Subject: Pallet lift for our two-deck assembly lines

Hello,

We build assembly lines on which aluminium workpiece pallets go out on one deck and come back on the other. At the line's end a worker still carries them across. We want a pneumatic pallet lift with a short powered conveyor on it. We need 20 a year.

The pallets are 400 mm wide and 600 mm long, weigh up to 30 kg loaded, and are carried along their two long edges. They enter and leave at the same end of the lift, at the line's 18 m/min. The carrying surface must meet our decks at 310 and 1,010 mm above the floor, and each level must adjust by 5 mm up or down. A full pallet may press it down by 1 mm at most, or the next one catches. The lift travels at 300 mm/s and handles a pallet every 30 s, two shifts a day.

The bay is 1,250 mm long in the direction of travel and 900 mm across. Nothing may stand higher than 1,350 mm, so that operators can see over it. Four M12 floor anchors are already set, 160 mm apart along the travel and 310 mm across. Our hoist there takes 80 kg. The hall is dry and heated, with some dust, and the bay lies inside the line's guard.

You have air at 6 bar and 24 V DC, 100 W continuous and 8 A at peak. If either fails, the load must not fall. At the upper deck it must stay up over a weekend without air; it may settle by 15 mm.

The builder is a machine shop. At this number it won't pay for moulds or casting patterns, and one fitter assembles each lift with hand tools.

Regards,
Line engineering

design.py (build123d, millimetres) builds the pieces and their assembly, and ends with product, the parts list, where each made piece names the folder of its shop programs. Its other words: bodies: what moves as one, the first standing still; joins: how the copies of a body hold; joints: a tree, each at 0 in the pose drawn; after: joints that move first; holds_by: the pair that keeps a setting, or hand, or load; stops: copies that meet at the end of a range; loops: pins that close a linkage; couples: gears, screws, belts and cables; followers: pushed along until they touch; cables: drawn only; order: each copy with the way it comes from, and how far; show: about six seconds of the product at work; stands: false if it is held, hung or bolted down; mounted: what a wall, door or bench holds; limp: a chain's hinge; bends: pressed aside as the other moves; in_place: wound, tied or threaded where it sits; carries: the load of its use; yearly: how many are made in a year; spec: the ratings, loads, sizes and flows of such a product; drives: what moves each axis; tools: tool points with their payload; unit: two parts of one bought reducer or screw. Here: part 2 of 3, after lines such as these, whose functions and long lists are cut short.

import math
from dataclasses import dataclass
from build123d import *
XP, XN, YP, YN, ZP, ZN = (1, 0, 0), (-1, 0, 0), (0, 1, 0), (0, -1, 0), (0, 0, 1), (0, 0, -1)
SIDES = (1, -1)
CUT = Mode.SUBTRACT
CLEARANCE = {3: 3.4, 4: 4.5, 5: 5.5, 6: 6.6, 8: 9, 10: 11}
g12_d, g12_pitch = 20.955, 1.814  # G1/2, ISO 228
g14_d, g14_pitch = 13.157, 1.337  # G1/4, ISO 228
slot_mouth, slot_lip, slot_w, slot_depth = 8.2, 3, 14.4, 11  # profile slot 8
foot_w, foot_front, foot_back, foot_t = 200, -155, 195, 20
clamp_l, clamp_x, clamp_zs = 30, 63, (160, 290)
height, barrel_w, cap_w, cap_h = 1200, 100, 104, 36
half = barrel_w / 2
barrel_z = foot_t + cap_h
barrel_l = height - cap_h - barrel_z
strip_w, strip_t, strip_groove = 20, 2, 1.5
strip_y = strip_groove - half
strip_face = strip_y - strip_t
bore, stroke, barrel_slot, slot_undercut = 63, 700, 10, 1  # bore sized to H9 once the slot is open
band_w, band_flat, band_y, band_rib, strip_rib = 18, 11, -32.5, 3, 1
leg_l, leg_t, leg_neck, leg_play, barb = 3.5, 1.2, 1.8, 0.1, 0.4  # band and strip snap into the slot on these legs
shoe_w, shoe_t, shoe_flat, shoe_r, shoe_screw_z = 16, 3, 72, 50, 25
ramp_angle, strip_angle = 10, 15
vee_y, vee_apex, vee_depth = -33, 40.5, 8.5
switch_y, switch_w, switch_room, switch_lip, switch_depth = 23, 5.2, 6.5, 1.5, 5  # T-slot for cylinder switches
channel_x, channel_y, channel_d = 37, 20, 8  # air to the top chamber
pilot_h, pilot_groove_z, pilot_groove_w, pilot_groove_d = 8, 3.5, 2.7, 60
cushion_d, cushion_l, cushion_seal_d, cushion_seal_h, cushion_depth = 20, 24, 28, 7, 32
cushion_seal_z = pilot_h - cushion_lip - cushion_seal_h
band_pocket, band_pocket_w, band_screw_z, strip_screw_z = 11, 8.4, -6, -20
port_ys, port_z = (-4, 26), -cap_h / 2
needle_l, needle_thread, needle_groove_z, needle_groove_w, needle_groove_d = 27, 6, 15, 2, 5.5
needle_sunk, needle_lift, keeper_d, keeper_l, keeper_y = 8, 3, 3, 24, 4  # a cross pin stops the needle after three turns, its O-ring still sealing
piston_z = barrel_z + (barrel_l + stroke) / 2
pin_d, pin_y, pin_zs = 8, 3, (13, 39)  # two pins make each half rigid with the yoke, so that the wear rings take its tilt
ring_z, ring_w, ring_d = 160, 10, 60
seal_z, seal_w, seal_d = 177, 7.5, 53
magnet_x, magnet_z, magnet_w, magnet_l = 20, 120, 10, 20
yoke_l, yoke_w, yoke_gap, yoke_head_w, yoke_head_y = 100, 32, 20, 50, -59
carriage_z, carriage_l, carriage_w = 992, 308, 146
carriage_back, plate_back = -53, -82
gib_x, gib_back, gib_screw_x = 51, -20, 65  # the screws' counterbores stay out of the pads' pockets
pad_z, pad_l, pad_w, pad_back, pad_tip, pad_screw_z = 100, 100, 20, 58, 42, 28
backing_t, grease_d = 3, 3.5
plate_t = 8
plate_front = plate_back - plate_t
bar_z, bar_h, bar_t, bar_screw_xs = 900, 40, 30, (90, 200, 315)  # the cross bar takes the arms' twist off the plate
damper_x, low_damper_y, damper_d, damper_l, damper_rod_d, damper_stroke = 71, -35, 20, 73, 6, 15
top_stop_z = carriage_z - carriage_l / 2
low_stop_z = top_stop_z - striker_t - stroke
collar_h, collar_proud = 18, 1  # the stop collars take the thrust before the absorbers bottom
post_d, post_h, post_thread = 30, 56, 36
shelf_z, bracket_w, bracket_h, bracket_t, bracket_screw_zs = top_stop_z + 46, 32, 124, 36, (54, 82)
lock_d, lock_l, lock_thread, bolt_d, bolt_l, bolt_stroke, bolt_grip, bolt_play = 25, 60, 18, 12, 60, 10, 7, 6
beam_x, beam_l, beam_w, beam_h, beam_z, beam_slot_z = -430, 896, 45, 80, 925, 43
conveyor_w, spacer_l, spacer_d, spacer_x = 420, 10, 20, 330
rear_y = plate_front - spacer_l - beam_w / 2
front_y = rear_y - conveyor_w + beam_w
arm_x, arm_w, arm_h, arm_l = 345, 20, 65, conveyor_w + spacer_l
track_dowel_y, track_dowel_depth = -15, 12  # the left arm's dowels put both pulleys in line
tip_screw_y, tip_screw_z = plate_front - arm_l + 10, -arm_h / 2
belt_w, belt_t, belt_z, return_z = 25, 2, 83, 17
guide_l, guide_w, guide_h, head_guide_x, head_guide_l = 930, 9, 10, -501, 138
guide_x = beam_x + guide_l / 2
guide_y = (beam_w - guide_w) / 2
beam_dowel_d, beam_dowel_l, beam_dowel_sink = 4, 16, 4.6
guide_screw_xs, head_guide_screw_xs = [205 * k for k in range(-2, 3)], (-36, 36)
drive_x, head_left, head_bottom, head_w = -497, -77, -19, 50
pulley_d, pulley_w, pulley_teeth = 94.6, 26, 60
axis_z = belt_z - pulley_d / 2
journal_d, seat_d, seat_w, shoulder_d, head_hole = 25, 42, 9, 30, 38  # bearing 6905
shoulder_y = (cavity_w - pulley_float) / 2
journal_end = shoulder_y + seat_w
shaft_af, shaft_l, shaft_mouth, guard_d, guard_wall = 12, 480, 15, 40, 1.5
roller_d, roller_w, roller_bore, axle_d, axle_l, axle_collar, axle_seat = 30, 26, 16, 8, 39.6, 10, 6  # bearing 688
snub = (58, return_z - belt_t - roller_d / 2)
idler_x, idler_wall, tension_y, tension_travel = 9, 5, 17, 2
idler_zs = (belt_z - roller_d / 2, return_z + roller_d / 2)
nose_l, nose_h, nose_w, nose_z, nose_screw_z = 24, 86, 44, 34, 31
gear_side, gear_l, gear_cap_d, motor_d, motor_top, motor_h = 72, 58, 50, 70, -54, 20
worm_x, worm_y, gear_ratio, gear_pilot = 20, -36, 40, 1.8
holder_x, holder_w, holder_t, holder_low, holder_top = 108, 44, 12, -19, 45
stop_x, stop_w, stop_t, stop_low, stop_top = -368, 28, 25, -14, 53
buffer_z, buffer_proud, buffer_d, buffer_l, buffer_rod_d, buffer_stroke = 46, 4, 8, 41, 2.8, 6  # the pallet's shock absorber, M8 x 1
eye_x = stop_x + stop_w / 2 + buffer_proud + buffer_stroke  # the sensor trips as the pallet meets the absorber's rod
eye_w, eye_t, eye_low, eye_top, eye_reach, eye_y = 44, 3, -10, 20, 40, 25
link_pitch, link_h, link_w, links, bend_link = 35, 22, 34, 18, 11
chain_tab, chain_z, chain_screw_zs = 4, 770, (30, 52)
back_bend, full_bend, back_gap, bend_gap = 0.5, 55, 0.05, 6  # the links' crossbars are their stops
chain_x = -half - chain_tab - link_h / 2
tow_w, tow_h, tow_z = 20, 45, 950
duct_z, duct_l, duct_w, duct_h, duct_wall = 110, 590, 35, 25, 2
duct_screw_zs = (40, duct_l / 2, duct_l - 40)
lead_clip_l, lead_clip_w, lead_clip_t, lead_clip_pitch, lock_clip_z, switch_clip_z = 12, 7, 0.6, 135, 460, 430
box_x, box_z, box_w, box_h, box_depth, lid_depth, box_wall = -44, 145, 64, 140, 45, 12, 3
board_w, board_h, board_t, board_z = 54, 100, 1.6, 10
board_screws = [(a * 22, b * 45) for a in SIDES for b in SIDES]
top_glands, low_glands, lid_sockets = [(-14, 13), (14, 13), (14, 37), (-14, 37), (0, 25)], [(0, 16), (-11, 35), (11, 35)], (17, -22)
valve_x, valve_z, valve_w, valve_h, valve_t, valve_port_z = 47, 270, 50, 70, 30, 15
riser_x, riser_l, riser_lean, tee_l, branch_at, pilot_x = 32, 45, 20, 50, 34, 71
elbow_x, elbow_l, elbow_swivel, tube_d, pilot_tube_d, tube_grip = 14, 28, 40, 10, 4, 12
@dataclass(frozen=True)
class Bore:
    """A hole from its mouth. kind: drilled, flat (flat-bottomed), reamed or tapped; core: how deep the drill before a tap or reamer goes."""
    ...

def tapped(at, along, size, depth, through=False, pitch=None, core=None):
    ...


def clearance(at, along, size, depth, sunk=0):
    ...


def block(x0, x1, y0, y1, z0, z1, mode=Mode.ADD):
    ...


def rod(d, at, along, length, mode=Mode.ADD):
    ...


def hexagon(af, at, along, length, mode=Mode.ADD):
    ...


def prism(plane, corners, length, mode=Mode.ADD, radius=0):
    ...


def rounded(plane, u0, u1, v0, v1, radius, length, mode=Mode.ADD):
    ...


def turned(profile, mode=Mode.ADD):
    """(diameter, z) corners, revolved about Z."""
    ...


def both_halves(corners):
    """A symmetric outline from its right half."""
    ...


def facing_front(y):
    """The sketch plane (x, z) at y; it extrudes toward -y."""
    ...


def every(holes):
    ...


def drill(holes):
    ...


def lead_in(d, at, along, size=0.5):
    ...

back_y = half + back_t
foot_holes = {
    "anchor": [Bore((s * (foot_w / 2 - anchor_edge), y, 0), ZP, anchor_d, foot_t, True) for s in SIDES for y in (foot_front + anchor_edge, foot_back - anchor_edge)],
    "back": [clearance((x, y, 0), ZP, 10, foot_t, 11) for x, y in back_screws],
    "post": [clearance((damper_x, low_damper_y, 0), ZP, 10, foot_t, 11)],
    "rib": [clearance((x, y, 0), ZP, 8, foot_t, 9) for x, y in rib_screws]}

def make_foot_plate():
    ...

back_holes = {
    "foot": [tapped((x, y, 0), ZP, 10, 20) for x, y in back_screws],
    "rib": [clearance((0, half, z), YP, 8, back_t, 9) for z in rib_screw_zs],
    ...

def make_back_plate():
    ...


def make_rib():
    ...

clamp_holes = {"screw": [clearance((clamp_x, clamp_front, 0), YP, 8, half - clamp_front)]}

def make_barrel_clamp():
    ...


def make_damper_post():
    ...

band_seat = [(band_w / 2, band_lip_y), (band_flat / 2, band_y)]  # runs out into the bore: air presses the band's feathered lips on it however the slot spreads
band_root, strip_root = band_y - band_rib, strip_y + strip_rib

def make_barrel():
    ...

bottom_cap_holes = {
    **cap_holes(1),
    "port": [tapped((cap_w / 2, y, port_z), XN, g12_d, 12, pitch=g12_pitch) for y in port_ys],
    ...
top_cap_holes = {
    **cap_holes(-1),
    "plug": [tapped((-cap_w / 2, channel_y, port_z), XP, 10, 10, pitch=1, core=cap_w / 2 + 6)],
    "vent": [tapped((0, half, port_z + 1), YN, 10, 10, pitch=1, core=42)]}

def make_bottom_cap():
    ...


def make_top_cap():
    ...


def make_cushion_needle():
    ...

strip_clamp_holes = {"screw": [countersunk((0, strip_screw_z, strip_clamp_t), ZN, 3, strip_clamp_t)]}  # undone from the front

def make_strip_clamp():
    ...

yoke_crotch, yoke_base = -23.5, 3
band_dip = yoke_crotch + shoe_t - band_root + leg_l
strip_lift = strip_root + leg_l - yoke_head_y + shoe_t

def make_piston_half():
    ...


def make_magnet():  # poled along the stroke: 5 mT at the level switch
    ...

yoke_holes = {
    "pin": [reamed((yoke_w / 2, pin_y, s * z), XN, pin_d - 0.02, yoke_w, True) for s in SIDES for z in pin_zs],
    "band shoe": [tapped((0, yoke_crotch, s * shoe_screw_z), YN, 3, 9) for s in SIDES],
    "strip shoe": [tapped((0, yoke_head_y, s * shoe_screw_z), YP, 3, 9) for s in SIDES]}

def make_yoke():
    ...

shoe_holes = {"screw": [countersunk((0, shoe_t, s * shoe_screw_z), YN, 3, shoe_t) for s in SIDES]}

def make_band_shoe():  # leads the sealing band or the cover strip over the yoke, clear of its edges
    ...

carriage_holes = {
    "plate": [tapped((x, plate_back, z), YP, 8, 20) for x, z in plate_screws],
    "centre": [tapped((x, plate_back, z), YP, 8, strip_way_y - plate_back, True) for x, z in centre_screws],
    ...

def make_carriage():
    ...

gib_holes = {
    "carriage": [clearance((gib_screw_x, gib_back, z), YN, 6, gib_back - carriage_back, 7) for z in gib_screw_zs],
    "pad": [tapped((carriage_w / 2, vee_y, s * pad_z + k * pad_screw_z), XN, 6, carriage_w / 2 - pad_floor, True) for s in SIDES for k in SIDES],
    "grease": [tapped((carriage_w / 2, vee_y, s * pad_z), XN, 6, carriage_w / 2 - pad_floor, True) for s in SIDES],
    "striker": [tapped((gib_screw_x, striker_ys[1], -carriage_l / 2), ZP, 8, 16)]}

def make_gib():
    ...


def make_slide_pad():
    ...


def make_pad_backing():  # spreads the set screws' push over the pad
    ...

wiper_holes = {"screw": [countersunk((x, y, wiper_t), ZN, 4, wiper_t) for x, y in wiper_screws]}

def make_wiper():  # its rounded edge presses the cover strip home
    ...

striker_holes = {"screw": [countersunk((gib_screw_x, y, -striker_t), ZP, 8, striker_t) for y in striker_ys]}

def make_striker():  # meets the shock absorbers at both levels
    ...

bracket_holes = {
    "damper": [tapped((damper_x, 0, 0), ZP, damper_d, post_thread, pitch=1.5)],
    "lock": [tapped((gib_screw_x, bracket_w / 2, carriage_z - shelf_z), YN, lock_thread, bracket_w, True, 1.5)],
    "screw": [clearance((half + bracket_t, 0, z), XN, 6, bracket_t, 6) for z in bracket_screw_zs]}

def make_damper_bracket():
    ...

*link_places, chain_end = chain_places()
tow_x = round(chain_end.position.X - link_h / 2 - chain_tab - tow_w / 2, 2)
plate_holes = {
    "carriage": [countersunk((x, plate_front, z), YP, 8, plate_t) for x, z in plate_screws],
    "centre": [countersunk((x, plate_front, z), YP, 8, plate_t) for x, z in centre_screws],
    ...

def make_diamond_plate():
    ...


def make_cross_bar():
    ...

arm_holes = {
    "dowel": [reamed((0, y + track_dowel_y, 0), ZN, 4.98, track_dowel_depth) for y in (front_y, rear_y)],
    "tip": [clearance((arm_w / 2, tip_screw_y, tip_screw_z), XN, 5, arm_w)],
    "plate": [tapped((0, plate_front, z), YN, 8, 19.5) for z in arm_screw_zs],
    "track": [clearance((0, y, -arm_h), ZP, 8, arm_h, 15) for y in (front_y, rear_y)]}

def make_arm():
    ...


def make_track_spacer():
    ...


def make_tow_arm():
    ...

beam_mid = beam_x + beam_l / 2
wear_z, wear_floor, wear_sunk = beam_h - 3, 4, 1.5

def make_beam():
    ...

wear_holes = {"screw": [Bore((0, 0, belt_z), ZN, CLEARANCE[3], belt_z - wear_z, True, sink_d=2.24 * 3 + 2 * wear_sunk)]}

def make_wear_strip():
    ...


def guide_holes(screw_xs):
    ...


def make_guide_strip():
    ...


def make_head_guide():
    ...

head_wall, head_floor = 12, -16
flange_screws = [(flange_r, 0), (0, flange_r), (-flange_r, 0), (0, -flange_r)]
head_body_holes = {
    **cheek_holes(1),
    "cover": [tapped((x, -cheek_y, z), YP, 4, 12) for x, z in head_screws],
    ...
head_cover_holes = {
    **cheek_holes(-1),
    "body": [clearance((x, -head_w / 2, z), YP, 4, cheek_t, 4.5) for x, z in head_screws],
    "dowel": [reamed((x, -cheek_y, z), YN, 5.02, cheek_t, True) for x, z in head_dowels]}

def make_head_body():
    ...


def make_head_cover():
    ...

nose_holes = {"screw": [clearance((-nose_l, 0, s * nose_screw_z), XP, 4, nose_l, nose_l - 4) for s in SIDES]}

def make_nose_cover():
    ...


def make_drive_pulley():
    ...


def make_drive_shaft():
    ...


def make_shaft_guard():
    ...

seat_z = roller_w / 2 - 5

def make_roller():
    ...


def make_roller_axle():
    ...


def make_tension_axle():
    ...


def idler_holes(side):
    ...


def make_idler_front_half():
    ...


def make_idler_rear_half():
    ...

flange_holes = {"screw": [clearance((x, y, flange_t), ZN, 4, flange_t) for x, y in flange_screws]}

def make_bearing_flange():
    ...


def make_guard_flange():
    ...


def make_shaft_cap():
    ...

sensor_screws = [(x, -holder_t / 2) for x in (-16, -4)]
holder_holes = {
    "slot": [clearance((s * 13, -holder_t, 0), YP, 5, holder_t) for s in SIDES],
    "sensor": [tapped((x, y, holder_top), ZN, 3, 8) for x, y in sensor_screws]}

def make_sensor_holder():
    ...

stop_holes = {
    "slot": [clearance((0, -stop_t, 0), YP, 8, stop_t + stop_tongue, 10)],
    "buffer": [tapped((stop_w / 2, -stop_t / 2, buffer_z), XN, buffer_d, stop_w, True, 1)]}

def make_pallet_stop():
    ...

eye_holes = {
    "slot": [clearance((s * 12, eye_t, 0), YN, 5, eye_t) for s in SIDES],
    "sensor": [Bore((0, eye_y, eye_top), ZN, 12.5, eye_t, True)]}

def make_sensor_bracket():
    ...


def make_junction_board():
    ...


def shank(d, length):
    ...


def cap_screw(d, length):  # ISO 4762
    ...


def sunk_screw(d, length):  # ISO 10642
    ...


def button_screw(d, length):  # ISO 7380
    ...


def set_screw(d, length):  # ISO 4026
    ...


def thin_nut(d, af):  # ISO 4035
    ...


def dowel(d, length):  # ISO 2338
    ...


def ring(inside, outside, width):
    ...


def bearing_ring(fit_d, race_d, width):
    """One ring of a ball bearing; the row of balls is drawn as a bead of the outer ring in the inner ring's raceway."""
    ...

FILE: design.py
def o_ring(inside, cord):
    with BuildPart() as piece:
        Torus((inside + cord) / 2, cord / 2)
    return piece.part


def slot_nut(size):
    """z = 0 is the profile's face; the slot runs along x."""
    with BuildPart() as piece:
        block(-10, 10, -7, 7, -10, -slot_lip)
        block(-10, 10, -3.9, 3.9, -slot_lip, -1.5)
        Hole(size / 2)
    return piece.part


def make_gland():
    with BuildPart() as piece:
        turned([(0, -8), (12, -8), (12, 5.5), (16.8, 5.5), (16.8, 16), (15.9, 17), (12, 22), (0, 22)])
        hexagon(15, (0, 0, 0), ZP, 3.5)
        Hole(3.1)
    return piece.part


# ---------------------------------------------------------------- seals, bands and belts
def make_piston_seal():  # lip seal 63 x 53 x 7
    with BuildPart() as piece:
        turned([(seal_d, 0), (bore - 1.4, 0), (bore + 1.2, 6), (bore - 1, 7), (bore - 3, 7), (seal_d + 5, 3.5), (seal_d + 3, 7), (seal_d, 7)])
    return piece.part


def make_wear_ring():
    with BuildPart() as piece:
        turned([(ring_d, 0), (bore - 0.1, 0), (bore - 0.1, ring_w - 0.2), (ring_d, ring_w - 0.2)])
        block(-1, 1, 0, bore, 0, ring_w, CUT)
    return piece.part


def make_cushion_seal():
    with BuildPart() as piece:
        turned([(cushion_d + 2, 0), (cushion_seal_d, 0), (cushion_seal_d, cushion_seal_h), (cushion_d + 5, cushion_seal_h),
                (cushion_d + 3.5, 4), (cushion_d + 1, cushion_seal_h), (cushion_d - 1.1, cushion_seal_h - 1), (cushion_d + 2, 1.5)])
    return piece.part


def snap_leg(foot, root, way):
    """Corners from the rib's foot round one barbed leg, which runs from root toward way."""
    side, peak = barrel_slot / 2 - leg_play, barrel_slot / 2 + barb
    leg = [(side, leg_neck - leg_play), (peak, leg_neck + barb), (peak - 2 * barb, leg_l), (side - leg_t, leg_l), (side - leg_t, 0)]
    return [(side, foot), *[(x, root + way * y) for x, y in leg]]


def detour(y, start, end, offset, angle):
    """The way of a band's leg tips over its shoe, from the barrel's lower end; the bow travels with the piston."""
    middle, crest = piston_z - barrel_z, shoe_flat / 2 + shoe_r * math.tan(math.radians(angle / 2))
    foot = crest + abs(offset) / math.tan(math.radians(angle))
    with BuildLine(Plane.YZ) as path:
        FilletPolyline((y, start), (y, middle - foot), (y + offset, middle - crest), (y + offset, middle + crest), (y, middle + foot), (y, end), radius=shoe_r)
    return path.line


def make_sealing_band():
    with BuildSketch(Plane.XY.offset(1 - band_pocket)) as section:
        with BuildLine():
            corners = both_halves([*band_seat, *snap_leg(band_y, band_root, -1)])
            Polyline(*corners)
            ThreePointArc(corners[-1], (0, -bore / 2), corners[0])
        make_face()
    path = detour(band_root - leg_l, 1 - band_pocket, barrel_l + band_pocket - 1, band_dip, ramp_angle)
    with BuildPart() as piece:
        sweep(section.sketch, path)
    return piece.part


def make_cover_strip():  # rib and legs are trimmed off where it lies on the caps
    with BuildSketch() as section:
        Polygon(*both_halves([(strip_w / 2, strip_face), (strip_w / 2, strip_y), *snap_leg(strip_y, strip_root, 1)]), align=None)
    path = detour(strip_root + leg_l, 0, barrel_l, -strip_lift, strip_angle)
    with BuildPart() as piece:
        sweep(section.sketch, path)
        for z, way in ((0, -1), (barrel_l, 1)):
            block(-strip_w / 2, strip_w / 2, strip_face, strip_y, z, z + way * (cap_h - 1))
            rod(CLEARANCE[3], (0, strip_face, z - way * strip_screw_z), YP, strip_t, CUT)
    return piece.part


def belt_outline(offset):
    """The area inside the belt's toothed face, grown by offset. A wheel that runs on the belt's back has a negative radius."""
    far = beam_x + beam_l + idler_x - drive_x
    wheels = [(Vector(0, axis_z), pulley_d / 2), (Vector(far, idler_zs[0]), roller_d / 2), (Vector(far, idler_zs[1]), roller_d / 2), (Vector(*snub), -roller_d / 2 - belt_t)]
    wheels = [(centre, r + offset) for centre, r in wheels]
    spans = list(zip(wheels, wheels[1:] + wheels[:1]))
    normals = [math.atan2((b - a).Y, (b - a).X) + math.acos((ra - rb) / (b - a).length) for (a, ra), (b, rb) in spans]

    def rim(centre, r, angle):
        return centre + Vector(math.cos(angle), math.sin(angle)) * r

    with BuildSketch(Plane.XZ) as outline:
        with BuildLine():
            for k, (wheel, following) in enumerate(spans):
                way = math.copysign(1, wheel[1])
                wrap = way * (normals[k - 1] - normals[k]) % math.tau
                ThreePointArc(rim(*wheel, normals[k - 1]), rim(*wheel, normals[k] + way * wrap / 2), rim(*wheel, normals[k]))
                Line(rim(*wheel, normals[k]), rim(*following, normals[k]))
        make_face()
    return outline.sketch


def make_belt():  # its teeth are left off
    with BuildPart() as piece:
        extrude(belt_outline(belt_t), belt_w / 2, both=True)
        extrude(belt_outline(0), belt_w / 2, both=True, mode=CUT)
    return piece.part


# ---------------------------------------------------------------- bought units
def absorber_body(d, length, rod_d, travel):
    with BuildPart() as piece:
        turned([(0, 0), (0.85 * d, 0), (0.85 * d, -2.5), (d, -4), (d, 1 - length), (d - 2, -length), (0, -length)])
        rod(rod_d + 0.1, (0, 0, 0), ZN, travel, CUT)
        rod(0.6 * d + 0.1, (0, 0, -travel), ZN, 1.4 * travel, CUT)
    return piece.part


def absorber_rod(d, rod_d, travel):
    with BuildPart() as piece:
        rod(rod_d, (0, 0, 0), ZN, 2 * travel)
        rod(0.6 * d, (0, 0, -2 * travel), ZN, 0.4 * travel)
    return piece.part


def make_damper_body():
    return absorber_body(damper_d, damper_l, damper_rod_d, damper_stroke)


def make_damper_rod():
    return absorber_rod(damper_d, damper_rod_d, damper_stroke)


def make_stop_collar():
    with BuildPart() as piece:
        rod(26, (0, 0, 0), ZN, collar_h)
        hexagon(27, (0, 0, -collar_h), ZP, collar_h / 2)
        Hole(damper_d / 2)
    return piece.part


bolt_tip = bracket_w / 2 - gib_back + bolt_grip


def make_lock_body():
    with BuildPart() as piece:
        turned([(0, -lock_l), (lock_d - 2, -lock_l), (lock_d, 1 - lock_l), (lock_d, 0), (lock_thread, 0), (lock_thread, bracket_w - 1), (lock_thread - 2, bracket_w), (0, bracket_w)])
        rod(8, (0, 0, -lock_l), ZN, 10)  # M8 plug
        rod(bolt_d + 0.1, (0, 0, bracket_w), ZN, bracket_w - bolt_tip + bolt_l, CUT)
        rod(bolt_d + 3.1, (0, 0, bolt_tip - bolt_l), ZN, bolt_stroke + 4, CUT)
    return piece.part


def make_lock_bolt():
    with BuildPart() as piece:
        turned([(0, 0), (bolt_d - 1, 0), (bolt_d, -0.5), (bolt_d, -bolt_l), (bolt_d + 3, -bolt_l), (bolt_d + 3, -bolt_l - 4), (0, -bolt_l - 4)])
    return piece.part


def make_grease_nipple():  # DIN 71412 A, M6
    with BuildPart() as piece:
        turned([(0, -5), (6, -5), (6, 3), (4.5, 5), (6.5, 6.5), (6.5, 7.5), (4, 10), (0, 10)])
        hexagon(7, (0, 0, 0), ZP, 3)
    return piece.part


def make_buffer_body():
    return absorber_body(buffer_d, buffer_l, buffer_rod_d, buffer_stroke)


def make_buffer_rod():
    return absorber_rod(buffer_d, buffer_rod_d, buffer_stroke)


motor_screws = [(worm_x + 30 * math.cos(math.radians(a)), worm_y + 30 * math.sin(math.radians(a))) for a in (45, 135, 225, 315)]
gear_holes = {
    "head": [clearance((x, -gear_l, z), YP, 4, gear_l, 16) for x, z in flange_screws],
    "motor": [tapped((x, y, motor_top), ZP, 3, 6, True) for x, y in motor_screws]}
motor_holes = {"screw": [clearance((x, y, motor_top - motor_h), ZP, 3, motor_h, 5) for x, y in motor_screws]}


def make_gear_housing():
    edge = gear_side / 2
    with BuildPart() as piece:
        rounded(Plane.XZ, -edge, edge, -edge, edge, 5, gear_l)
        for s in SIDES:
            for z in (-22, -11, 11, 22):
                block(s * (edge - 2), s * edge, 8 - gear_l, -8, z - 3, z + 3, CUT)
        rod(42, (worm_x, worm_y, 2 - edge), ZN, 2 - edge - motor_top)
        rod(motor_d, (worm_x, worm_y, motor_top), ZP, 6)
        rod(head_hole - 0.03, (0, 0, 0), YP, gear_pilot)  # centres it in the head's bore
        chamfer(piece.edges().sort_by(Axis.Y)[-1], 0.3)
        rod(head_hole - 5, (0, 0, 0), YP, gear_pilot, CUT)
        rod(20.1, (0, 0, 0), YN, gear_l, CUT)
        rod(31, (0, worm_y + 7.1, 0), YN, 14.2, CUT)
        rod(gear_cap_d, (0, -gear_l, 0), YP, 4, CUT)
        rod(10.1, (worm_x, worm_y, motor_top), ZP, 26 - motor_top, CUT)
        rod(13, (worm_x, worm_y, -12.1), ZP, 24.2, CUT)
        drill(gear_holes)
    return piece.part


def make_gear_cap():
    with BuildPart() as piece:
        rod(gear_cap_d, (0, 4 - gear_l, 0), YN, 7)
        fillet(piece.edges().filter_by(GeomType.CIRCLE).sort_by(Axis.Y)[0], 2.5)
    return piece.part


def make_worm_wheel():
    with BuildPart() as piece:
        rod(20, (0, -1, 0), YN, gear_l - 7)
        rod(27.8, (0, worm_y + 7, 0), YN, 14)
        lead_in(shaft_af, (0, -1, 0), YN, (shaft_mouth - shaft_af) / 2)
        hexagon(shaft_af + 0.1, (0, 0, 0), YN, gear_l, CUT)
    return piece.part


def motor_shaft(play, mode):
    """A 6 mm shaft with a flat."""
    with BuildSketch(Plane.XY.offset(motor_top + 1)) as section:
        with Locations((worm_x, worm_y)):
            Circle(3 + play)
            with Locations((2.5 + play, 0)):
                Rectangle(2, 6, align=(Align.MIN, Align.CENTER), mode=CUT)
    extrude(section.sketch, 14 + play, mode=mode)


def make_worm():
    with BuildPart() as piece:
        rod(10, (worm_x, worm_y, motor_top + 1), ZP, 24 - motor_top)
        rod(11.8, (worm_x, worm_y, -12), ZP, 24)
        motor_shaft(0.02, CUT)
    return piece.part


def make_motor_stator():
    low = motor_top - motor_h
    with BuildPart() as piece:
        rod(motor_d, (worm_x, worm_y, low), ZP, 8)
        fillet(piece.edges().sort_by(Axis.Z)[0], 1.5)
        rod(motor_d - 2, (worm_x, worm_y, low + 8), ZP, 2)
        rod(motor_d, (worm_x, worm_y, low + 10), ZP, motor_h - 10)
        block(worm_x + motor_d / 2 - 3, worm_x + motor_d / 2 + 8, worm_y - 8, worm_y + 8, motor_top - 9, motor_top - 1)  # keyed plug
        rod(49, (worm_x, worm_y, low + 5), ZP, 11, CUT)
        rod(6.1, (worm_x, worm_y, low + 2), ZP, motor_h, CUT)
        drill(motor_holes)
    return piece.part


def make_motor_rotor():
    low = motor_top - motor_h
    with BuildPart() as piece:
        rod(48, (worm_x, worm_y, low + 5.5), ZP, 10)
        rod(6, (worm_x, worm_y, low + 2), ZP, motor_h - 1)
        motor_shaft(0, Mode.ADD)
    return piece.part


sensor_side = 24
sensor_holes = {"screw": [clearance((x, y, sensor_side), ZN, 3, sensor_side, 5) for x, y in sensor_screws]}


def make_entry_sensor():
    with BuildPart() as piece:
        block(-holder_w / 2, sensor_side - holder_w / 2, -sensor_side, 0, 0, sensor_side)
        fillet(piece.edges().filter_by(Axis.Y), 2)
        rod(11, (sensor_side - holder_w / 2, -12, 16), XP, 10)
        rod(15, (8, -12, 16), XP, 14)  # angled M12 plug
        rounded(facing_front(-4), 18, 32, 1, 22, 4, 16)
        drill(sensor_holes)
    return piece.part


def make_stop_sensor():
    with BuildPart() as piece:
        turned([(0, 0), (12, 0), (12, -40), (8, -42), (8, -46), (0, -46)])
    return piece.part


def make_level_switch():  # its clamp under the slot's lips is left off
    with BuildPart() as piece:
        block(half - switch_depth, half, -switch_w / 2, switch_w / 2, -15, 15)
    return piece.part


def link_cheeks(z, way, pins):
    """The side plates round the pin at z, running on toward way: inner ones with pins, or outer ones with eyes."""
    for s in SIDES:
        y = s * (link_w / 2 - (5 if pins else 2.4))
        block(-link_h / 2, link_h / 2, y, y + s * 2.4, z, z + way * 12)
        rod(link_h, (0, y, z), (0, s, 0), 2.4)
        rod(6 if pins else 6.2, (0, y, z), (0, s, 0), 5, Mode.ADD if pins else CUT)


def make_chain_link():
    with BuildPart() as piece:
        block(-link_h / 2, link_h / 2, -link_w / 2, link_w / 2, 11.5, link_pitch - 11.5)
        block(2 - link_h / 2, link_h / 2 - 2, 5 - link_w / 2, link_w / 2 - 5, 0, link_pitch, CUT)
        for s, gap in ((1, back_gap), (-1, bend_gap)):
            block(s * (link_h / 2 - 2), s * link_h / 2, 5.2 - link_w / 2, link_w / 2 - 5.2, gap, link_pitch - gap)
        link_cheeks(0, 1, False)
        link_cheeks(link_pitch, -1, True)
    return piece.part


def anchor_holes(way):
    return {"screw": [clearance((link_h / 2, 0, way * z), XP, 5, chain_tab) for z in chain_screw_zs]}


def chain_anchor(way):  # the comb that the cables are tied to is left off
    with BuildPart() as piece:
        block(-link_h / 2, link_h / 2 + chain_tab, -link_w / 2, link_w / 2, way * 11.5, way * 62)
        block(-link_h / 2, link_h / 2, 5 - link_w / 2, link_w / 2 - 5, 0, way * 62, CUT)
        for s, start in ((1, back_gap), (-1, 2 * back_gap - bend_gap)):  # these bars lock the first link both ways
            block(s * (link_h / 2 - 2), s * link_h / 2, 5.2 - link_w / 2, link_w / 2 - 5.2, way * start, way * 12)
            block(s * (link_h / 2 - 2), s * link_h / 2, -link_w / 2, link_w / 2, way * 12, way * 22)
        link_cheeks(0, way, way < 0)
        drill(anchor_holes(way))
    return piece.part


def make_fixed_chain_end():
    return chain_anchor(-1)


def make_moving_chain_end():
    return chain_anchor(1)


duct_holes = {
    "access": [Bore((-duct_h, 0, z), XP, 11, duct_wall, True) for z in duct_screw_zs],
    "slot": [clearance((-duct_wall, 0, z), XP, 5, duct_wall) for z in duct_screw_zs]}


def make_cable_duct():
    with BuildPart() as piece:
        with BuildSketch():
            with Locations((-duct_h / 2, 0)):
                RectangleRounded(duct_h, duct_w, 3)
                RectangleRounded(duct_h - 2 * duct_wall, duct_w - 2 * duct_wall, 3 - duct_wall, mode=CUT)
        extrude(amount=duct_l)
        drill(duct_holes)
    return piece.part


def make_cable_tag():
    with BuildPart() as piece:
        rod(10, (-6, 0, 0), XP, 12)
        rounded(facing_front(-3.5), -6, 6, -34, 14, 3, 1.5)
        rod(6, (-6, 0, 0), XP, 12, CUT)
    return piece.part


def make_slot_clip():  # keeps the sensor's lead in the beam's slot
    side = slot_mouth / 2 - 0.1
    with BuildPart() as piece:
        prism(Plane.YZ.offset(-12), both_halves([(5.5, 1.2), (5.5, 0), (side, 0), (side, -slot_lip), (side + 0.5, -slot_lip), (side - 0.3, -5), (side - 0.8, -5), (side - 0.8, 0)]), 24)
    return piece.part


def make_lead_clip():  # keeps the leads of lock and top switch in the barrel's slots, clear of striker and chain
    side, tip = switch_w / 2 - 0.1, -switch_lip - 0.8
    leg = [(side, 0), (side, -switch_lip), (side + 0.4, -switch_lip), (side - 0.1, tip), (side - 0.3, tip), (side - 0.5, -switch_lip), (side - 0.5, 0)]
    with BuildPart() as piece:
        prism(Plane.YZ.offset(-lead_clip_l / 2), both_halves([(lead_clip_w / 2, lead_clip_t), (lead_clip_w / 2, 0), *leg]), lead_clip_l)
    return piece.part


def make_cable_clip():
    with BuildPart() as piece:
        block(-8, 8, -14, 14, 0, 2)
        block(-4, 4, -12, 12, 0, 12)
        block(-4, 4, -10.5, 10.5, 2, 10.5, CUT)
    return piece.part


lid_screws = [(a * (box_w / 2 - 6), b * (box_h / 2 - 6)) for a in SIDES for b in SIDES]
box_holes = {
    "lid": [tapped((x, y, box_depth), ZN, 4, 11) for x, y in lid_screws],
    "board": [tapped((x, y, board_z), ZN, 3, 8, core=8) for x, y in board_screws],
    "wall": [clearance((0, s * 57, box_wall), ZN, 4, box_wall) for s in SIDES],
    "gland": [tapped((x, s * box_h / 2, z), (0, -s, 0), 12, 5, True, 1.5) for s, glands in ((1, top_glands), (-1, low_glands)) for x, z in glands]}
lid_holes = {
    "box": [clearance((x, y, lid_depth), ZN, 4, lid_depth, 4.5) for x, y in lid_screws],
    "socket": [tapped((0, y, lid_depth), ZN, 16, 5, True, 1.5) for y in lid_sockets]}


def enclosure(depth, hollow_from, hollow_to):
    rounded(Plane.XY, -box_w / 2, box_w / 2, -box_h / 2, box_h / 2, 5, depth)
    with BuildSketch(Plane.XY.offset(hollow_from)) as room:
        Rectangle(box_w - 2 * box_wall, box_h - 10)
        with Locations(*lid_screws):
            RectangleRounded(11, 11, 3, mode=CUT)
    extrude(room.sketch, hollow_to - hollow_from, mode=CUT)


def make_junction_box():
    with BuildPart() as piece:
        enclosure(box_depth, box_wall, box_depth)
        for x, y in board_screws:
            rod(7, (x, y, 0), ZP, board_z)
        drill(box_holes)
    return piece.part


def make_box_lid():
    with BuildPart() as piece:
        enclosure(lid_depth, 0, lid_depth - 5)
        drill(lid_holes)
    return piece.part


def make_panel_socket():  # M12 connector, IEC 61076-2
    with BuildPart() as piece:
        turned([(0, -10), (16, -10), (16, 0), (12, 0), (12, 15), (9, 15), (9, 6), (0, 6)])
        hexagon(19, (0, 0, 0), ZP, 4)
    return piece.part


valve_holes = {
    "wall": [clearance((-18, valve_t, s * 11), YN, 4, valve_t, 5) for s in SIDES],
    "work": [tapped((valve_w / 2, valve_t / 2, s * valve_port_z), XN, g14_d, 10, pitch=g14_pitch, core=12) for s in SIDES],
    "supply": [tapped((2, valve_t, 0), YN, g14_d, 10, pitch=g14_pitch, core=12)],
    "exhaust": [tapped((2, valve_t, s * 24), YN, g14_d, 10, pitch=g14_pitch, core=12) for s in SIDES]}


def make_valve_body():
    with BuildPart() as piece:
        rounded(Plane.XY.offset(-valve_h / 2), -valve_w / 2, valve_w / 2, 0, valve_t, 2, valve_h)
        hexagon(14, (2, valve_t / 2, valve_h / 2), ZP, 5)  # the lowering port's regulator
        rod(8, (2, valve_t / 2, valve_h / 2), ZP, 10)
        drill(valve_holes)
        rod(10, (2, valve_t / 2, -32), ZP, 64, CUT)  # the spool is left out of its bore
        for port in valve_holes["work"]:
            rod(8, port.at, XN, valve_w / 2 - 2, CUT)
    return piece.part


coil_x, coil_h = 12, 34


def make_valve_coil():
    with BuildPart() as piece:
        rounded(Plane.XY.offset(-coil_h), -11, 11, 2, valve_t - 2, 3, coil_h)
        rounded(facing_front(valve_t + 16), -9, 9, -28, -8, 3, 18)  # plug, EN 175301-803 form C
    return piece.part


def make_silencer():
    with BuildPart() as piece:
        turned([(8, -7), (g14_d, -7), (g14_d, 4), (9, 20), (0, 20), (0, 14), (8, 4)])
        hexagon(16, (0, 0, 0), ZP, 4)
        rod(8, (0, 0, 0), ZP, 4, CUT)
    return piece.part


def make_hand_vent():  # drawn closed
    with BuildPart() as piece:
        turned([*shank(10, 8), (10, 6), (8, 6), (8, 8), (14, 8), (14, 16), (0, 16)])
        hexagon(14, (0, 0, 0), ZP, 6)
    return piece.part


def make_supply_fitting():
    with BuildPart() as piece:
        turned([(0, -7), (g14_d, -7), (g14_d, 0), (16, 0), (16, 22), (0, 22)])
        hexagon(17, (0, 0, 0), ZP, 8)
        rod(tube_d, (0, 0, 22), ZN, tube_grip, CUT)
        Hole(3.5)
    return piece.part


def make_valve_elbow():
    with BuildPart() as piece:
        turned([(0, -7), (g14_d, -7), (g14_d, 0), (18, 0), (18, 24), (0, 24)])
        hexagon(15, (0, 0, 24), ZP, 6)
        rod(8, (0, 0, 30), ZN, 1.5, CUT)  # the sunk throttle screw and its slot
        block(-3, 3, -0.5, 0.5, 27, 30, CUT)
        rod(16, (0, 0, elbow_x), XP, elbow_l)
        rod(8, (0, 0, -7), ZP, elbow_x + 12, CUT)
        rod(7, (0, 0, elbow_x), XP, elbow_l, CUT)
        rod(tube_d, (elbow_l, 0, elbow_x), XN, tube_grip, CUT)
    return piece.part


pilot_l, pilot_grip = 16, 8


def make_check_valve():
    with BuildPart() as piece:
        turned([(0, -9), (g12_d, -9), (g12_d, 0), (26, 0), (26, 4), (22, 4), (22, 18), (26, 18), (26, 48), (11, 48), (11, pilot_x + 6), (0, pilot_x + 6)])
        hexagon(24, (0, 0, 48), ZP, 12)
        block(-4, 4, -0.6, 0.6, pilot_x + 4.5, pilot_x + 6, CUT)  # the throttle screw's slot
        rod(18, (0, 0, riser_x), XP, riser_l)
        rod(9, (0, 0, pilot_x), XP, pilot_l)
        rod(10, (0, 0, -9), ZP, riser_x + 14, CUT)  # the poppet is left out
        rod(7, (0, 0, riser_x), XP, riser_l, CUT)
        rod(tube_d, (riser_l, 0, riser_x), XN, tube_grip, CUT)
        rod(pilot_tube_d, (pilot_l, 0, pilot_x), XN, pilot_grip, CUT)
        rod(2.5, (0, 0, pilot_x), XP, pilot_l, CUT)
    return piece.part


def make_pilot_tee():
    with BuildPart() as piece:
        rod(tube_d, (0, 0, 0), XN, tube_grip)
        rod(16, (0, 0, 0), XP, tee_l)
        rod(9, (branch_at, 0, 0), ZP, pilot_l)
        rod(7, (-tube_grip, 0, 0), XP, tee_l + tube_grip, CUT)
        rod(tube_d, (tee_l, 0, 0), XN, tube_grip, CUT)
        rod(2.5, (branch_at, 0, 0), ZP, pilot_l, CUT)
        rod(pilot_tube_d, (branch_at, 0, pilot_l), ZN, pilot_grip, CUT)
    return piece.part


# ---------------------------------------------------------------- places
def frame(origin, z_dir, x_dir=None):
    return Location(Plane(origin=origin, x_dir=x_dir, z_dir=z_dir))


def seats(place, holes, proud=0):
    """Where the screws of these holes bear, heads outward."""
    return [place * frame(hole.point(hole.head_depth - proud), -Vector(hole.along)) for hole in holes]


def spot(place, *at):
    return (place * Pos(*at)).position


def heading(place, way):
    return spot(place, *way) - place.position


FLIP = Rot(0, 180, 0)
on_foot, barrel_at, carriage_at = Pos(0, 0, foot_t), Pos(0, 0, barrel_z), Pos(0, 0, carriage_z)
cap_places = [barrel_at, Pos(0, 0, barrel_z + barrel_l) * FLIP]
piston_places = [Pos(0, 0, piston_z), Pos(0, 0, piston_z) * FLIP]
gib_places = [carriage_at, carriage_at * FLIP]
pad_places = [p * Pos(0, vee_y, s * pad_z) for p in gib_places for s in SIDES]
wiper_places = [p * Pos(0, 0, carriage_l / 2) for p in gib_places]
clamp_places = [Pos(0, 0, z) * turn for z in clamp_zs for turn in (Rot(), FLIP)]
strip_clamp_places = [p * frame((0, strip_face, 0), YN, XP) for p in cap_places]
shoe_places = [Pos(0, yoke_crotch, piston_z), Pos(0, yoke_head_y, piston_z) * Rot(0, 0, 180)]
collar_places = [Pos(damper_x, low_damper_y, low_stop_z), Pos(damper_x, 0, top_stop_z) * FLIP]
damper_places = [p * Pos(0, 0, -collar_proud) for p in collar_places]
lock_at = frame((gib_screw_x, bracket_w / 2, carriage_z), YN, XP)
arm_places = [Pos(s * arm_x, 0, beam_z) for s in SIDES]
tip_places = [p * frame((s * arm_w / 2, tip_screw_y, tip_screw_z), (s, 0, 0)) for p, s in zip(arm_places, SIDES)]
switch_places = [Pos(0, switch_y, piston_z + magnet_z - stroke), Pos(0, switch_y, piston_z - magnet_z) * FLIP]
track_ys = (front_y, rear_y)
slot_z = beam_z + beam_slot_z
beam_places = [Pos(beam_mid, y, beam_z) for y in track_ys]
guide_places, head_guide_places = [[Pos(x, y - s * guide_y, beam_z + beam_h) * Rot(0, 0, 90 - 90 * s) for y, s in zip(track_ys, SIDES)] for x in (guide_x, head_guide_x)]
head_places = [Pos(drive_x, y, beam_z) for y in track_ys]
nose_places = [p * Pos(head_left, 0, nose_z) for p in head_places]
idler_places = [Pos(beam_x + beam_l, y, beam_z) for y in track_ys]
pulley_places = [p * frame((0, 0, axis_z), YP, XP) for p in head_places]
fixed_rollers = [p * frame((snub[0], 0, snub[1]), YP, XP) for p in head_places]
tension_rollers = [p * frame((idler_x, 0, z), YP, XP) for z in idler_zs for p in idler_places]
roller_places = fixed_rollers + tension_rollers
pulley_bearings = [p * Pos(0, 0, z) for p in pulley_places for z in (shoulder_y, -journal_end)]
roller_bearings = [p * Pos(0, 0, z) for p in roller_places for z in (seat_z, -roller_w / 2)]
gear_at = head_places[0] * Pos(0, -head_w / 2, axis_z)
flange_at = pulley_places[1] * Pos(0, 0, head_w / 2)
guard_flanges = [p * turn * Pos(0, 0, head_w / 2) for p, turn in zip(pulley_places, (Rot(), FLIP))]
holder_at = Pos(holder_x, front_y - beam_w / 2, slot_z)
sensor_at = holder_at * Pos(0, 0, holder_top)
stop_at = Pos(stop_x, rear_y - beam_w / 2, slot_z)
buffer_at = stop_at * frame((stop_w / 2 + buffer_proud, -stop_t / 2, buffer_z), XP, YP)
eye_at = Pos(eye_x, front_y + beam_w / 2, slot_z)
stop_sensor_at = eye_at * Pos(0, eye_y, belt_z - beam_slot_z)  # 2 under the pallet
duct_at, chain_start = Pos(-half, 0, duct_z), Pos(chain_x, 0, chain_z)
box_at = frame((box_x, back_y, box_z), YP, XN)
lid_at = box_at * Pos(0, 0, box_depth)
valve_at = Pos(valve_x, back_y, valve_z)
coil_places = [valve_at * Pos(s * coil_x, 0, -valve_h / 2) for s in (-1, 1)]
check_places = [barrel_at * Pos(port.at) * Rot(-riser_lean, 0, 0) * frame((0, 0, 0), XP, ZP) for port in bottom_cap_holes["port"]]
tee_places = [p * Pos(riser_l, 0, riser_x) for p in check_places]
elbow_places = [valve_at * Pos(port.at) * Rot(-swivel, 0, 0) * frame((0, 0, 0), XP, ZN) for port, swivel in zip(valve_holes["work"], (elbow_swivel, 10))]
loom_x, loom_z = -arm_x - arm_w / 2 - 6, 908  # the cables' run along the left arm
clip_places = [frame((-arm_x - arm_w / 2, y, loom_z), XN, YP) for y in (-190, -330)] + [frame((-270, plate_back, loom_z), YP, XP)]
tag_at = Pos(-415, front_y - head_w / 2 + worm_y, loom_z + 6)
slot_clip_at = frame((42, front_y - beam_w / 2, slot_z), YN, XP)
lead_clip_places = [frame((s * half, switch_y, z + k * lead_clip_pitch), (s, 0, 0), ZP) for s, z, count in ((1, lock_clip_z, 4), (-1, switch_clip_z, 3)) for k in range(count)]
large_slot_nuts = (
    [frame((s * arm_x, y, beam_z), ZN, XP) for y in track_ys for s in SIDES]
    + [frame((s * spacer_x, rear_y + beam_w / 2, slot_z), YP, XP) for s in SIDES]
    + [frame(stop_at.position, YN, XP)])
small_slot_nuts = (
    [holder_at * frame((hole.at[0], 0, 0), YN, XP) for hole in holder_holes["slot"]]
    + [eye_at * frame((hole.at[0], 0, 0), YP, XP) for hole in eye_holes["slot"]])


def air_tube(d, inside, grip, start, leaving, end, entering, *between):
    """A tube from one fitting's mouth to another's, pushed in by grip at both."""
    with BuildPart() as piece:
        with BuildLine() as path:
            Line(start - leaving * grip, start)
            Spline(start, *between, end, tangents=(leaving, entering))
            Line(end, end + entering * grip)
        with BuildSketch(Plane(origin=start - leaving * grip, z_dir=leaving)):
            Circle(d / 2)
            Circle(inside / 2, mode=CUT)
        sweep(path=path.line)
    return piece.part


def main_tube(k):
    tee, elbow = tee_places[k], elbow_places[k]
    return air_tube(tube_d, 7, tube_grip, spot(tee, tee_l, 0, 0), heading(tee, XP), spot(elbow, elbow_l, 0, elbow_x), heading(elbow, XN))


def pilot_tube(k):
    """Pressure in one line opens the other line's check valve."""
    tee, valve = tee_places[k], check_places[1 - k]
    crossing = sum((spot(p, 54, 0, pilot_x + 7 - 7 * k) for p in check_places), Vector()) / 2
    return air_tube(pilot_tube_d, 2.5, pilot_grip, spot(tee, branch_at, 0, pilot_l), heading(tee, ZP), spot(valve, pilot_l, 0, pilot_x), heading(valve, XN), crossing)


def placed(piece, places):
    return [place * piece for place in places]


def screwed(screw, places, holes, proud=0):
    return [seat * screw for place in places for seat in seats(place, holes, proud)]


if __name__ == "__main__":
    assembly = Compound(children=[
        Pos() * make_foot_plate(),  # Foot plate-1
        on_foot * make_back_plate(),  # Back plate-1
        on_foot * make_rib(),  # Rib-1
        Pos(damper_x, low_damper_y, foot_t) * make_damper_post(),  # Damper post-1
        *screwed(cap_screw(10, 25), [Pos()], foot_holes["back"] + foot_holes["post"]),  # Foot screw
        *placed(cap_screw(8, 25), seats(Pos(), foot_holes["rib"]) + seats(on_foot, back_holes["rib"])),  # Rib screw
        *screwed(cap_screw(8, 35), [on_foot], back_holes["cap"]),  # Column screw
        *placed(make_barrel_clamp(), clamp_places),  # Barrel clamp
        *screwed(cap_screw(8, 35), clamp_places, clamp_holes["screw"]),  # Clamp screw
        barrel_at * make_barrel(),  # Barrel-1
        cap_places[0] * make_bottom_cap(),  # Bottom cap-1
        cap_places[1] * make_top_cap(),  # Top cap-1
        *screwed(cap_screw(8, 45), cap_places, top_cap_holes["tie"]),  # End cap screw
        *placed(o_ring(pilot_groove_d, 2), [p * Pos(0, 0, pilot_groove_z + pilot_groove_w / 2) for p in cap_places]),  # Cap O-ring
        *placed(o_ring(10, 2), [p * Pos(s * channel_x, channel_y, -0.75) for p, s in zip(cap_places, SIDES)]),  # Channel O-ring
        *placed(make_cushion_seal(), [p * Pos(0, 0, cushion_seal_z) for p in cap_places]),  # Cushion seal
        *placed(make_cushion_needle(), [p * frame((needle_sunk - cap_w / 2, 0, port_z), XP) for p in cap_places]),  # Cushion needle
        *screwed(dowel(keeper_d, keeper_l), cap_places, top_cap_holes["keeper"], -keeper_l - 3),  # Needle pin
        *placed(o_ring(needle_groove_d, 1.5), [p * frame((needle_sunk + needle_groove_z + needle_groove_w / 2 - cap_w / 2, 0, port_z), XP) for p in cap_places]),  # Needle O-ring
        *screwed(set_screw(10, 8), cap_places[1:], top_cap_holes["plug"]),  # Passage plug
        *placed(make_hand_vent(), seats(cap_places[0], bottom_cap_holes["vent"]) + seats(cap_places[1], top_cap_holes["vent"])),  # Hand vent
        barrel_at * make_sealing_band(),  # Sealing band-1

        *placed(set_screw(5, 12), [p * frame((0, band_root - 12, band_screw_z), YN) for p in cap_places]),  # Band screw
        barrel_at * make_cover_strip(),  # Cover strip-1
        *placed(make_strip_clamp(), strip_clamp_places),  # Strip clamp
        *screwed(sunk_screw(3, 12), strip_clamp_places, strip_clamp_holes["screw"]),  # Strip screw
        piston_places[0] * make_yoke(),  # Yoke-1
        *placed(make_band_shoe(), shoe_places),  # Band shoe
        *screwed(sunk_screw(3, 10), shoe_places, shoe_holes["screw"]),  # Shoe screw
        *placed(make_piston_half(), piston_places),  # Piston half
        *screwed(dowel(pin_d, yoke_w), piston_places[:1], yoke_holes["pin"], -yoke_w),  # Piston pin
        *placed(make_piston_seal(), [p * Pos(0, 0, seal_z) for p in piston_places]),  # Piston seal
        *placed(make_wear_ring(), [p * Pos(0, 0, ring_z + 0.1) for p in piston_places]),  # Wear ring
        *placed(make_magnet(), [p * Pos(magnet_x, 0, magnet_z) for p in piston_places]),  # Magnet
        carriage_at * make_carriage(),  # Carriage-1
        *placed(make_gib(), gib_places),  # Gib
        *screwed(cap_screw(6, 40), gib_places, gib_holes["carriage"]),  # Gib screw
        *placed(make_slide_pad(), pad_places),  # Slide pad
        *placed(make_pad_backing(), [p * frame((pad_back - backing_t, 0, 0), XP, YP) for p in pad_places]),  # Pad backing
        *screwed(set_screw(6, 20), gib_places, gib_holes["pad"], pad_back + 20 - carriage_w / 2),  # Pad screw
        *screwed(thin_nut(6, 10), gib_places, gib_holes["pad"]),  # Pad nut
        *screwed(make_grease_nipple(), gib_places, gib_holes["grease"]),  # Grease nipple
        *placed(make_wiper(), wiper_places),  # Wiper
        *screwed(sunk_screw(4, 16), wiper_places, wiper_holes["screw"]),  # Wiper screw
        Pos(0, 0, top_stop_z) * make_striker(),  # Striker-1
        *screwed(sunk_screw(8, 30), [Pos(0, 0, top_stop_z)], striker_holes["screw"]),  # Striker screw
        Pos(0, 0, shelf_z) * make_damper_bracket(),  # Damper bracket-1
        *screwed(cap_screw(6, 40), [Pos(0, 0, shelf_z)], bracket_holes["screw"]),  # Bracket screw
        *placed(make_damper_body(), damper_places),  # Damper body
        *placed(make_damper_rod(), [damper_places[0] * Pos(0, 0, damper_stroke), collar_places[1]]),  # Damper rod
        *placed(thin_nut(20, 30), [Pos(damper_x, low_damper_y, foot_t + post_h), Pos(damper_x, 0, shelf_z) * FLIP, *[p * Pos(0, 0, -collar_h) * FLIP for p in collar_places]]),  # Damper nut
        *placed(make_stop_collar(), collar_places),  # Stop collar
        lock_at * make_lock_body(),  # Lock body-1
        lock_at * Pos(0, 0, bolt_tip) * make_lock_bolt(),  # Lock bolt-1
        carriage_at * make_diamond_plate(),  # Diamond plate-1
        *screwed(dowel(8, 20), [carriage_at], carriage_holes["dowel"], -13),  # Plate dowel
        *screwed(sunk_screw(8, 25), [carriage_at], plate_holes["carriage"]),  # Plate screw
        *screwed(sunk_screw(8, 20), [carriage_at], plate_holes["centre"]),  # Centre screw
        Pos(0, plate_front, bar_z) * make_cross_bar(),  # Cross bar-1
        *screwed(cap_screw(8, 25), [carriage_at], plate_holes["bar"]),  # Bar screw
        *placed(make_arm(), arm_places),  # Arm
        *screwed(cap_screw(8, 25), [carriage_at], plate_holes["arm"]),  # Arm screw
        *placed(cap_screw(5, 30), tip_places),  # Tip screw
        *placed(thin_nut(5, 8), [p * Pos(0, 0, -arm_w) * FLIP for p in tip_places]),  # Tip nut
        *screwed(dowel(5, 16), arm_places[1:], arm_holes["dowel"], -track_dowel_depth),  # Track dowel
        *screwed(cap_screw(8, 60), arm_places, arm_holes["track"]),  # Track screw
        *screwed(make_track_spacer(), [carriage_at], plate_holes["track"], -plate_t - spacer_l),  # Track spacer
        *screwed(ring(8.4, 16, 1.6), [carriage_at], plate_holes["track"]),  # Spacer washer
        *screwed(cap_screw(8, 30), [carriage_at], plate_holes["track"], 1.6),  # Spacer screw
        *placed(slot_nut(8), large_slot_nuts),  # Slot nut M8
        *placed(slot_nut(5), small_slot_nuts),  # Slot nut M5
        *placed(make_beam(), beam_places),  # Beam
        *placed(make_wear_strip(), beam_places),  # Wear strip
        *screwed(sunk_screw(3, 8), beam_places, wear_holes["screw"], -wear_sunk),  # Wear strip screw
        *placed(make_guide_strip(), guide_places),  # Guide strip
        *placed(make_head_guide(), head_guide_places),  # Head guide
        *screwed(cap_screw(3, 12), guide_places, guide_holes(guide_screw_xs)["screw"]),  # Guide screw
        *screwed(cap_screw(3, 12), head_guide_places, guide_holes(head_guide_screw_xs)["screw"]),  # Head guide screw
        *placed(make_head_body(), head_places),  # Head body
        *screwed(cap_screw(6, 25), head_places, [clearance(tuple(hole.point(head_wall)), XP, 6, head_wall) for hole in head_body_holes["beam"]]),  # Head screw
        *screwed(dowel(5, 16), head_places, head_body_holes["dowel"], -9),  # Head dowel
        *screwed(dowel(beam_dowel_d, beam_dowel_l), head_places, head_body_holes["beam dowel"], -beam_dowel_l / 2),  # Beam dowel
        *placed(make_head_cover(), head_places),  # Head cover
        *screwed(cap_screw(4, 16), head_places, head_cover_holes["body"]),  # Cover screw
        *placed(make_nose_cover(), nose_places),  # Nose cover
        *screwed(cap_screw(4, 12), nose_places, nose_holes["screw"]),  # Nose screw
        *placed(make_drive_pulley(), pulley_places),  # Drive pulley
        *placed(bearing_ring(journal_d, 30.4, seat_w), pulley_bearings),  # Pulley bearing inner
        *placed(bearing_ring(seat_d, 30.6, seat_w), pulley_bearings),  # Pulley bearing outer
        *placed(make_roller(), roller_places),  # Roller
        *placed(make_roller_axle(), fixed_rollers),  # Roller axle
        *placed(make_tension_axle(), tension_rollers),  # Tension axle
        *placed(bearing_ring(axle_d, 10.6, 5), roller_bearings),  # Roller bearing inner
        *placed(bearing_ring(roller_bore, 10.75, 5), roller_bearings),  # Roller bearing outer
        *placed(make_idler_front_half(), idler_places),  # Idler front half
        *placed(make_idler_rear_half(), idler_places),  # Idler rear half
        *screwed(cap_screw(4, 25), idler_places, idler_holes(1)["half"]),  # Half screw
        *screwed(cap_screw(4, 40), idler_places, idler_holes(1)["beam"] + idler_holes(-1)["beam"]),  # Idler screw
        *screwed(cap_screw(3, 25), idler_places, idler_holes(1)["tension"] + idler_holes(-1)["tension"]),  # Tension screw
        *placed(make_belt(), head_places),  # Belt
        flange_at * Pos(0, 0, 1.6 - shaft_l) * make_drive_shaft(),  # Drive shaft-1
        pulley_places[0] * Pos(0, 0, head_w / 2 + 0.5) * make_shaft_guard(),  # Shaft guard-1
        *placed(make_guard_flange(), guard_flanges),  # Guard flange
        *screwed(cap_screw(4, 16), guard_flanges, flange_holes["screw"]),  # Guard screw
        flange_at * make_shaft_cap(),  # Shaft cap-1
        flange_at * make_bearing_flange(),  # Bearing flange-1
        *screwed(cap_screw(4, 16), [flange_at], flange_holes["screw"]),  # Flange screw
        gear_at * make_gear_housing(),  # Gear housing-1
        gear_at * make_gear_cap(),  # Gear cap-1
        gear_at * make_worm_wheel(),  # Worm wheel-1
        gear_at * make_worm(),  # Worm-1
        gear_at * make_motor_stator(),  # Motor stator-1
        gear_at * make_motor_rotor(),  # Motor rotor-1
        *screwed(cap_screw(4, 50), [gear_at], gear_holes["head"]),  # Gear screw
        *screwed(cap_screw(3, 20), [gear_at], motor_holes["screw"]),  # Motor screw
        holder_at * make_sensor_holder(),  # Sensor holder-1
        *screwed(button_screw(5, 20), [holder_at], holder_holes["slot"]),  # Holder screw
        sensor_at * make_entry_sensor(),  # Entry sensor-1
        *screwed(cap_screw(3, 25), [sensor_at], sensor_holes["screw"]),  # Sensor screw
        stop_at * make_pallet_stop(),  # Pallet stop-1
        *screwed(cap_screw(8, 25), [stop_at], stop_holes["slot"]),  # Stop screw
        buffer_at * make_buffer_body(),  # Buffer body-1
        buffer_at * Pos(0, 0, buffer_stroke) * make_buffer_rod(),  # Buffer rod-1
        buffer_at * Pos(0, 0, -buffer_proud - stop_w) * FLIP * thin_nut(buffer_d, 13),  # Buffer nut-1
        eye_at * make_sensor_bracket(),  # Sensor bracket-1
        *screwed(button_screw(5, 12), [eye_at], eye_holes["slot"]),  # Sensor bracket screw
        stop_sensor_at * make_stop_sensor(),  # Stop sensor-1
        *placed(thin_nut(12, 18), [eye_at * Pos(0, eye_y, eye_top), eye_at * Pos(0, eye_y, eye_top - eye_t) * FLIP]),  # Sensor nut
        *placed(make_level_switch(), switch_places),  # Level switch
        Pos(tow_x, 0, tow_z) * make_tow_arm(),  # Tow arm-1
        *screwed(sunk_screw(6, 20), [carriage_at], plate_holes["tow"]),  # Tow screw
        chain_start * make_fixed_chain_end(),  # Fixed chain end-1
        *placed(make_chain_link(), link_places),  # Chain link
        chain_end * make_moving_chain_end(),  # Moving chain end-1
        *placed(button_screw(5, 12), seats(chain_start, anchor_holes(-1)["screw"]) + seats(chain_end, anchor_holes(1)["screw"])),  # Chain screw
        duct_at * make_cable_duct(),  # Cable duct-1
        *screwed(button_screw(5, 10), [duct_at], duct_holes["slot"]),  # Duct screw
        *placed(make_cable_clip(), clip_places),  # Cable clip
        tag_at * make_cable_tag(),  # Cable tag-1
        slot_clip_at * make_slot_clip(),  # Slot clip-1
        *placed(make_lead_clip(), lead_clip_places),  # Lead clip
        box_at * make_junction_box(),  # Junction box-1
        *screwed(ring(4.3, 9, 0.8), [box_at], box_holes["wall"]),  # Box washer
        *screwed(button_screw(4, 12), [box_at], box_holes["wall"], 0.8),  # Box screw
        box_at * Pos(0, 0, board_z) * make_junction_board(),  # Junction board-1
        *screwed(cap_screw(3, 8), [box_at], box_holes["board"], board_t),  # Board screw
        *screwed(make_gland(), [box_at], box_holes["gland"]),  # Gland
        lid_at * make_box_lid(),  # Box lid-1
        *screwed(cap_screw(4, 16), [lid_at], lid_holes["box"]),  # Lid screw
        *screwed(make_panel_socket(), [lid_at], lid_holes["socket"][:1]),  # Signal socket
        *screwed(make_panel_socket(), [lid_at], lid_holes["socket"][1:]),  # Power socket
        valve_at * make_valve_body(),  # Valve body-1
        *placed(make_valve_coil(), coil_places),  # Valve coil
        *screwed(cap_screw(4, 35), [valve_at], valve_holes["wall"]),  # Valve screw
        *screwed(make_silencer(), [valve_at], valve_holes["exhaust"]),  # Silencer
        *screwed(make_supply_fitting(), [valve_at], valve_holes["supply"]),  # Supply fitting
        *placed(make_valve_elbow(), elbow_places),  # Valve elbow
        *placed(make_check_valve(), check_places),  # Check valve
        *placed(make_pilot_tee(), tee_places),  # Pilot tee
        Pos() * main_tube(0),  # Raise tube-1
        Pos() * main_tube(1),  # Lower tube-1
        Pos() * pilot_tube(0),  # Raise pilot tube-1
        Pos() * pilot_tube(1),  # Lower pilot tube-1
    ])


# ---------------------------------------------------------------- product
def copies(name, *numbers):
    return [f"{name}-{n}" for n in numbers]


def first(counts):
    """All copies of the pieces in {name: count}."""
    return [copy for name, count in counts.items() for copy in copies(name, *range(1, count + 1))]


def threads(holes):
    return [{"male": False, "d": h.d, "pitch": h.pitch, "from": h.at, "to": tuple(h.point(h.depth))} for h in every(holes) if h.kind == "tapped"]


def male(d, pitch, z0, z1):
    return [{"male": True, "d": d, "pitch": pitch, "from": [0, 0, z0], "to": [0, 0, z1]}]


def made(name, material, finish, holes=None, **more):
    return {name: {"folder": name.lower().replace(" ", "_"), "material": material, "finish": finish, "threads": threads(holes or {}), **more}}


def unit(name, material, finish, grams, **more):
    return {"bought": name, "material": material, "finish": finish, "grams": grams, **more}


def put(names, way=None, travel=40):
    names = [names] if isinstance(names, str) else names
    return {"put": names, "from": way, "travel": travel} if way else {"put": names}


def group(name, *steps):
    return {"group": name, "steps": list(steps)}


def threaded_in(*names):
    return {"put": list(names), "in_place": "threaded"}


def bearing(kind, n):
    return [f"{kind} bearing inner-{n}", f"{kind} bearing outer-{n}"]


def nth(name, n, each):
    """The copies of a piece that belong to the nth of several like groups."""
    return copies(name, *range((n - 1) * each + 1, n * each + 1))


AXLES = copies("Roller axle", 1, 2) + copies("Tension axle", 1, 2, 3, 4)


def roller_group(n):
    return group(f"roller {n}", put(AXLES[n - 1]), put(bearing("Roller", 2 * n - 1), YP), put(f"Roller-{n}", YN), put(bearing("Roller", 2 * n), YN))


def track_steps(n, inner, nuts):
    return [
        *[roller_group(k) for k in (n, n + 2, n + 4)],
        group(f"pulley {n}", put(f"Drive pulley-{n}"), put(bearing("Pulley", 2 * n - 1), YP), put(bearing("Pulley", 2 * n), YN)),
        group(f"idler {n}", put(f"Idler rear half-{n}"), put(f"@roller {n + 2}", YN), put(f"@roller {n + 4}", YN), put(f"Idler front half-{n}", YN),
              put(nth("Half screw", n, 2), YP), put(nth("Tension screw", n, 4), XP)),
        group(f"head {n}", put(f"Head body-{n}"), put(nth("Head dowel", n, 2), YN), put(nth("Beam dowel", n, 2), XP), put(f"@roller {n}", YN, 60)),
        group(f"track {n}", put(f"Beam-{n}"), put(nuts, XP, beam_l), put(f"Wear strip-{n}", XP, beam_l + 10), put(f"Wear strip screw-{n}", ZP),
              put(f"@head {n}", XN), put(nth("Head screw", n, 2), XN, 170), put(f"@idler {n}", XP), put(nth("Idler screw", n, 2), XP, 60),
              threaded_in(f"Belt-{n}"), put(f"@pulley {n}", YN, 60),  # the belt is welded endless while the pulley is out
              put(f"Head cover-{n}", YN), put(nth("Cover screw", n, 4), YN), put(f"Nose cover-{n}", XN), put(nth("Nose screw", n, 2), XN),
              put([f"Guide strip-{n}", f"Head guide-{n}"], ZP), put(nth("Guide screw", n, 5) + nth("Head guide screw", n, 2), ZP),
              put(f"Guard flange-{n}", inner), put(nth("Guard screw", n, 4), inner))]


def cylinder_steps():
    steps = []
    for n, cap, inward, side in ((1, "Bottom cap-1", ZP, XP), (2, "Top cap-1", ZN, XN)):
        other = tuple(-v for v in side)
        steps += [
            group(f"piston half {n}", put(f"Piston half-{n}"), put(f"Magnet-{n}", side), put(f"Wear ring-{n}", inward, 70), put(f"Piston seal-{n}", inward, 50)),
            group(f"needle {n}", put(f"Cushion needle-{n}"), put(f"Needle O-ring-{n}", side)),
            group(f"cap {n}", put(cap), put(f"Cushion seal-{n}", inward), put(f"Cap O-ring-{n}", inward), put(f"Channel O-ring-{n}", inward), put(f"@needle {n}", other), put(f"Needle pin-{n}", inward)),
            group(f"gib {n}", put(f"Gib-{n}"), put(nth("Pad backing", n, 2), other), put(nth("Slide pad", n, 2), other), put(nth("Pad screw", n, 4), side), put(nth("Pad nut", n, 4), side))]
    return steps + [
        group("piston", put("Yoke-1"), put("Band shoe-1", YP, 50), put(nth("Shoe screw", 1, 2), YP, 60), put("Band shoe-2", YN), put(nth("Shoe screw", 2, 2), YN),
              put("Sealing band-1", YP, 60), put("@piston half 1", YP, 60), put("@piston half 2", YP, 60), put(first({"Piston pin": 4}), XP)),
        group("cylinder", put("Barrel-1"), put("@piston", ZP, barrel_l + 30),  # the band leads the way down its seat
              put("@cap 1", ZN), put(nth("End cap screw", 1, 4), ZN, 60), put("@cap 2", ZP), put(nth("End cap screw", 2, 4), ZP, 60),
              put("Passage plug-1", XP), put("Hand vent-1", YN), put("Hand vent-2", YP), put(first({"Band screw": 2}), YN), threaded_in("Cover strip-1"),
              put(first({"Strip clamp": 2}), YN), put(first({"Strip screw": 2}), YN),
              put("Carriage-1", YN), put("@gib 1", XP), put("@gib 2", XN), put(first({"Gib screw": 8}), YP, 50),
              put(first({"Wiper": 2}), YN), put(nth("Wiper screw", 1, 2), ZP), put(nth("Wiper screw", 2, 2), ZN),
              put("Striker-1", ZN), put(first({"Striker screw": 2}), ZN), put(first({"Plate dowel": 2}), YN))]
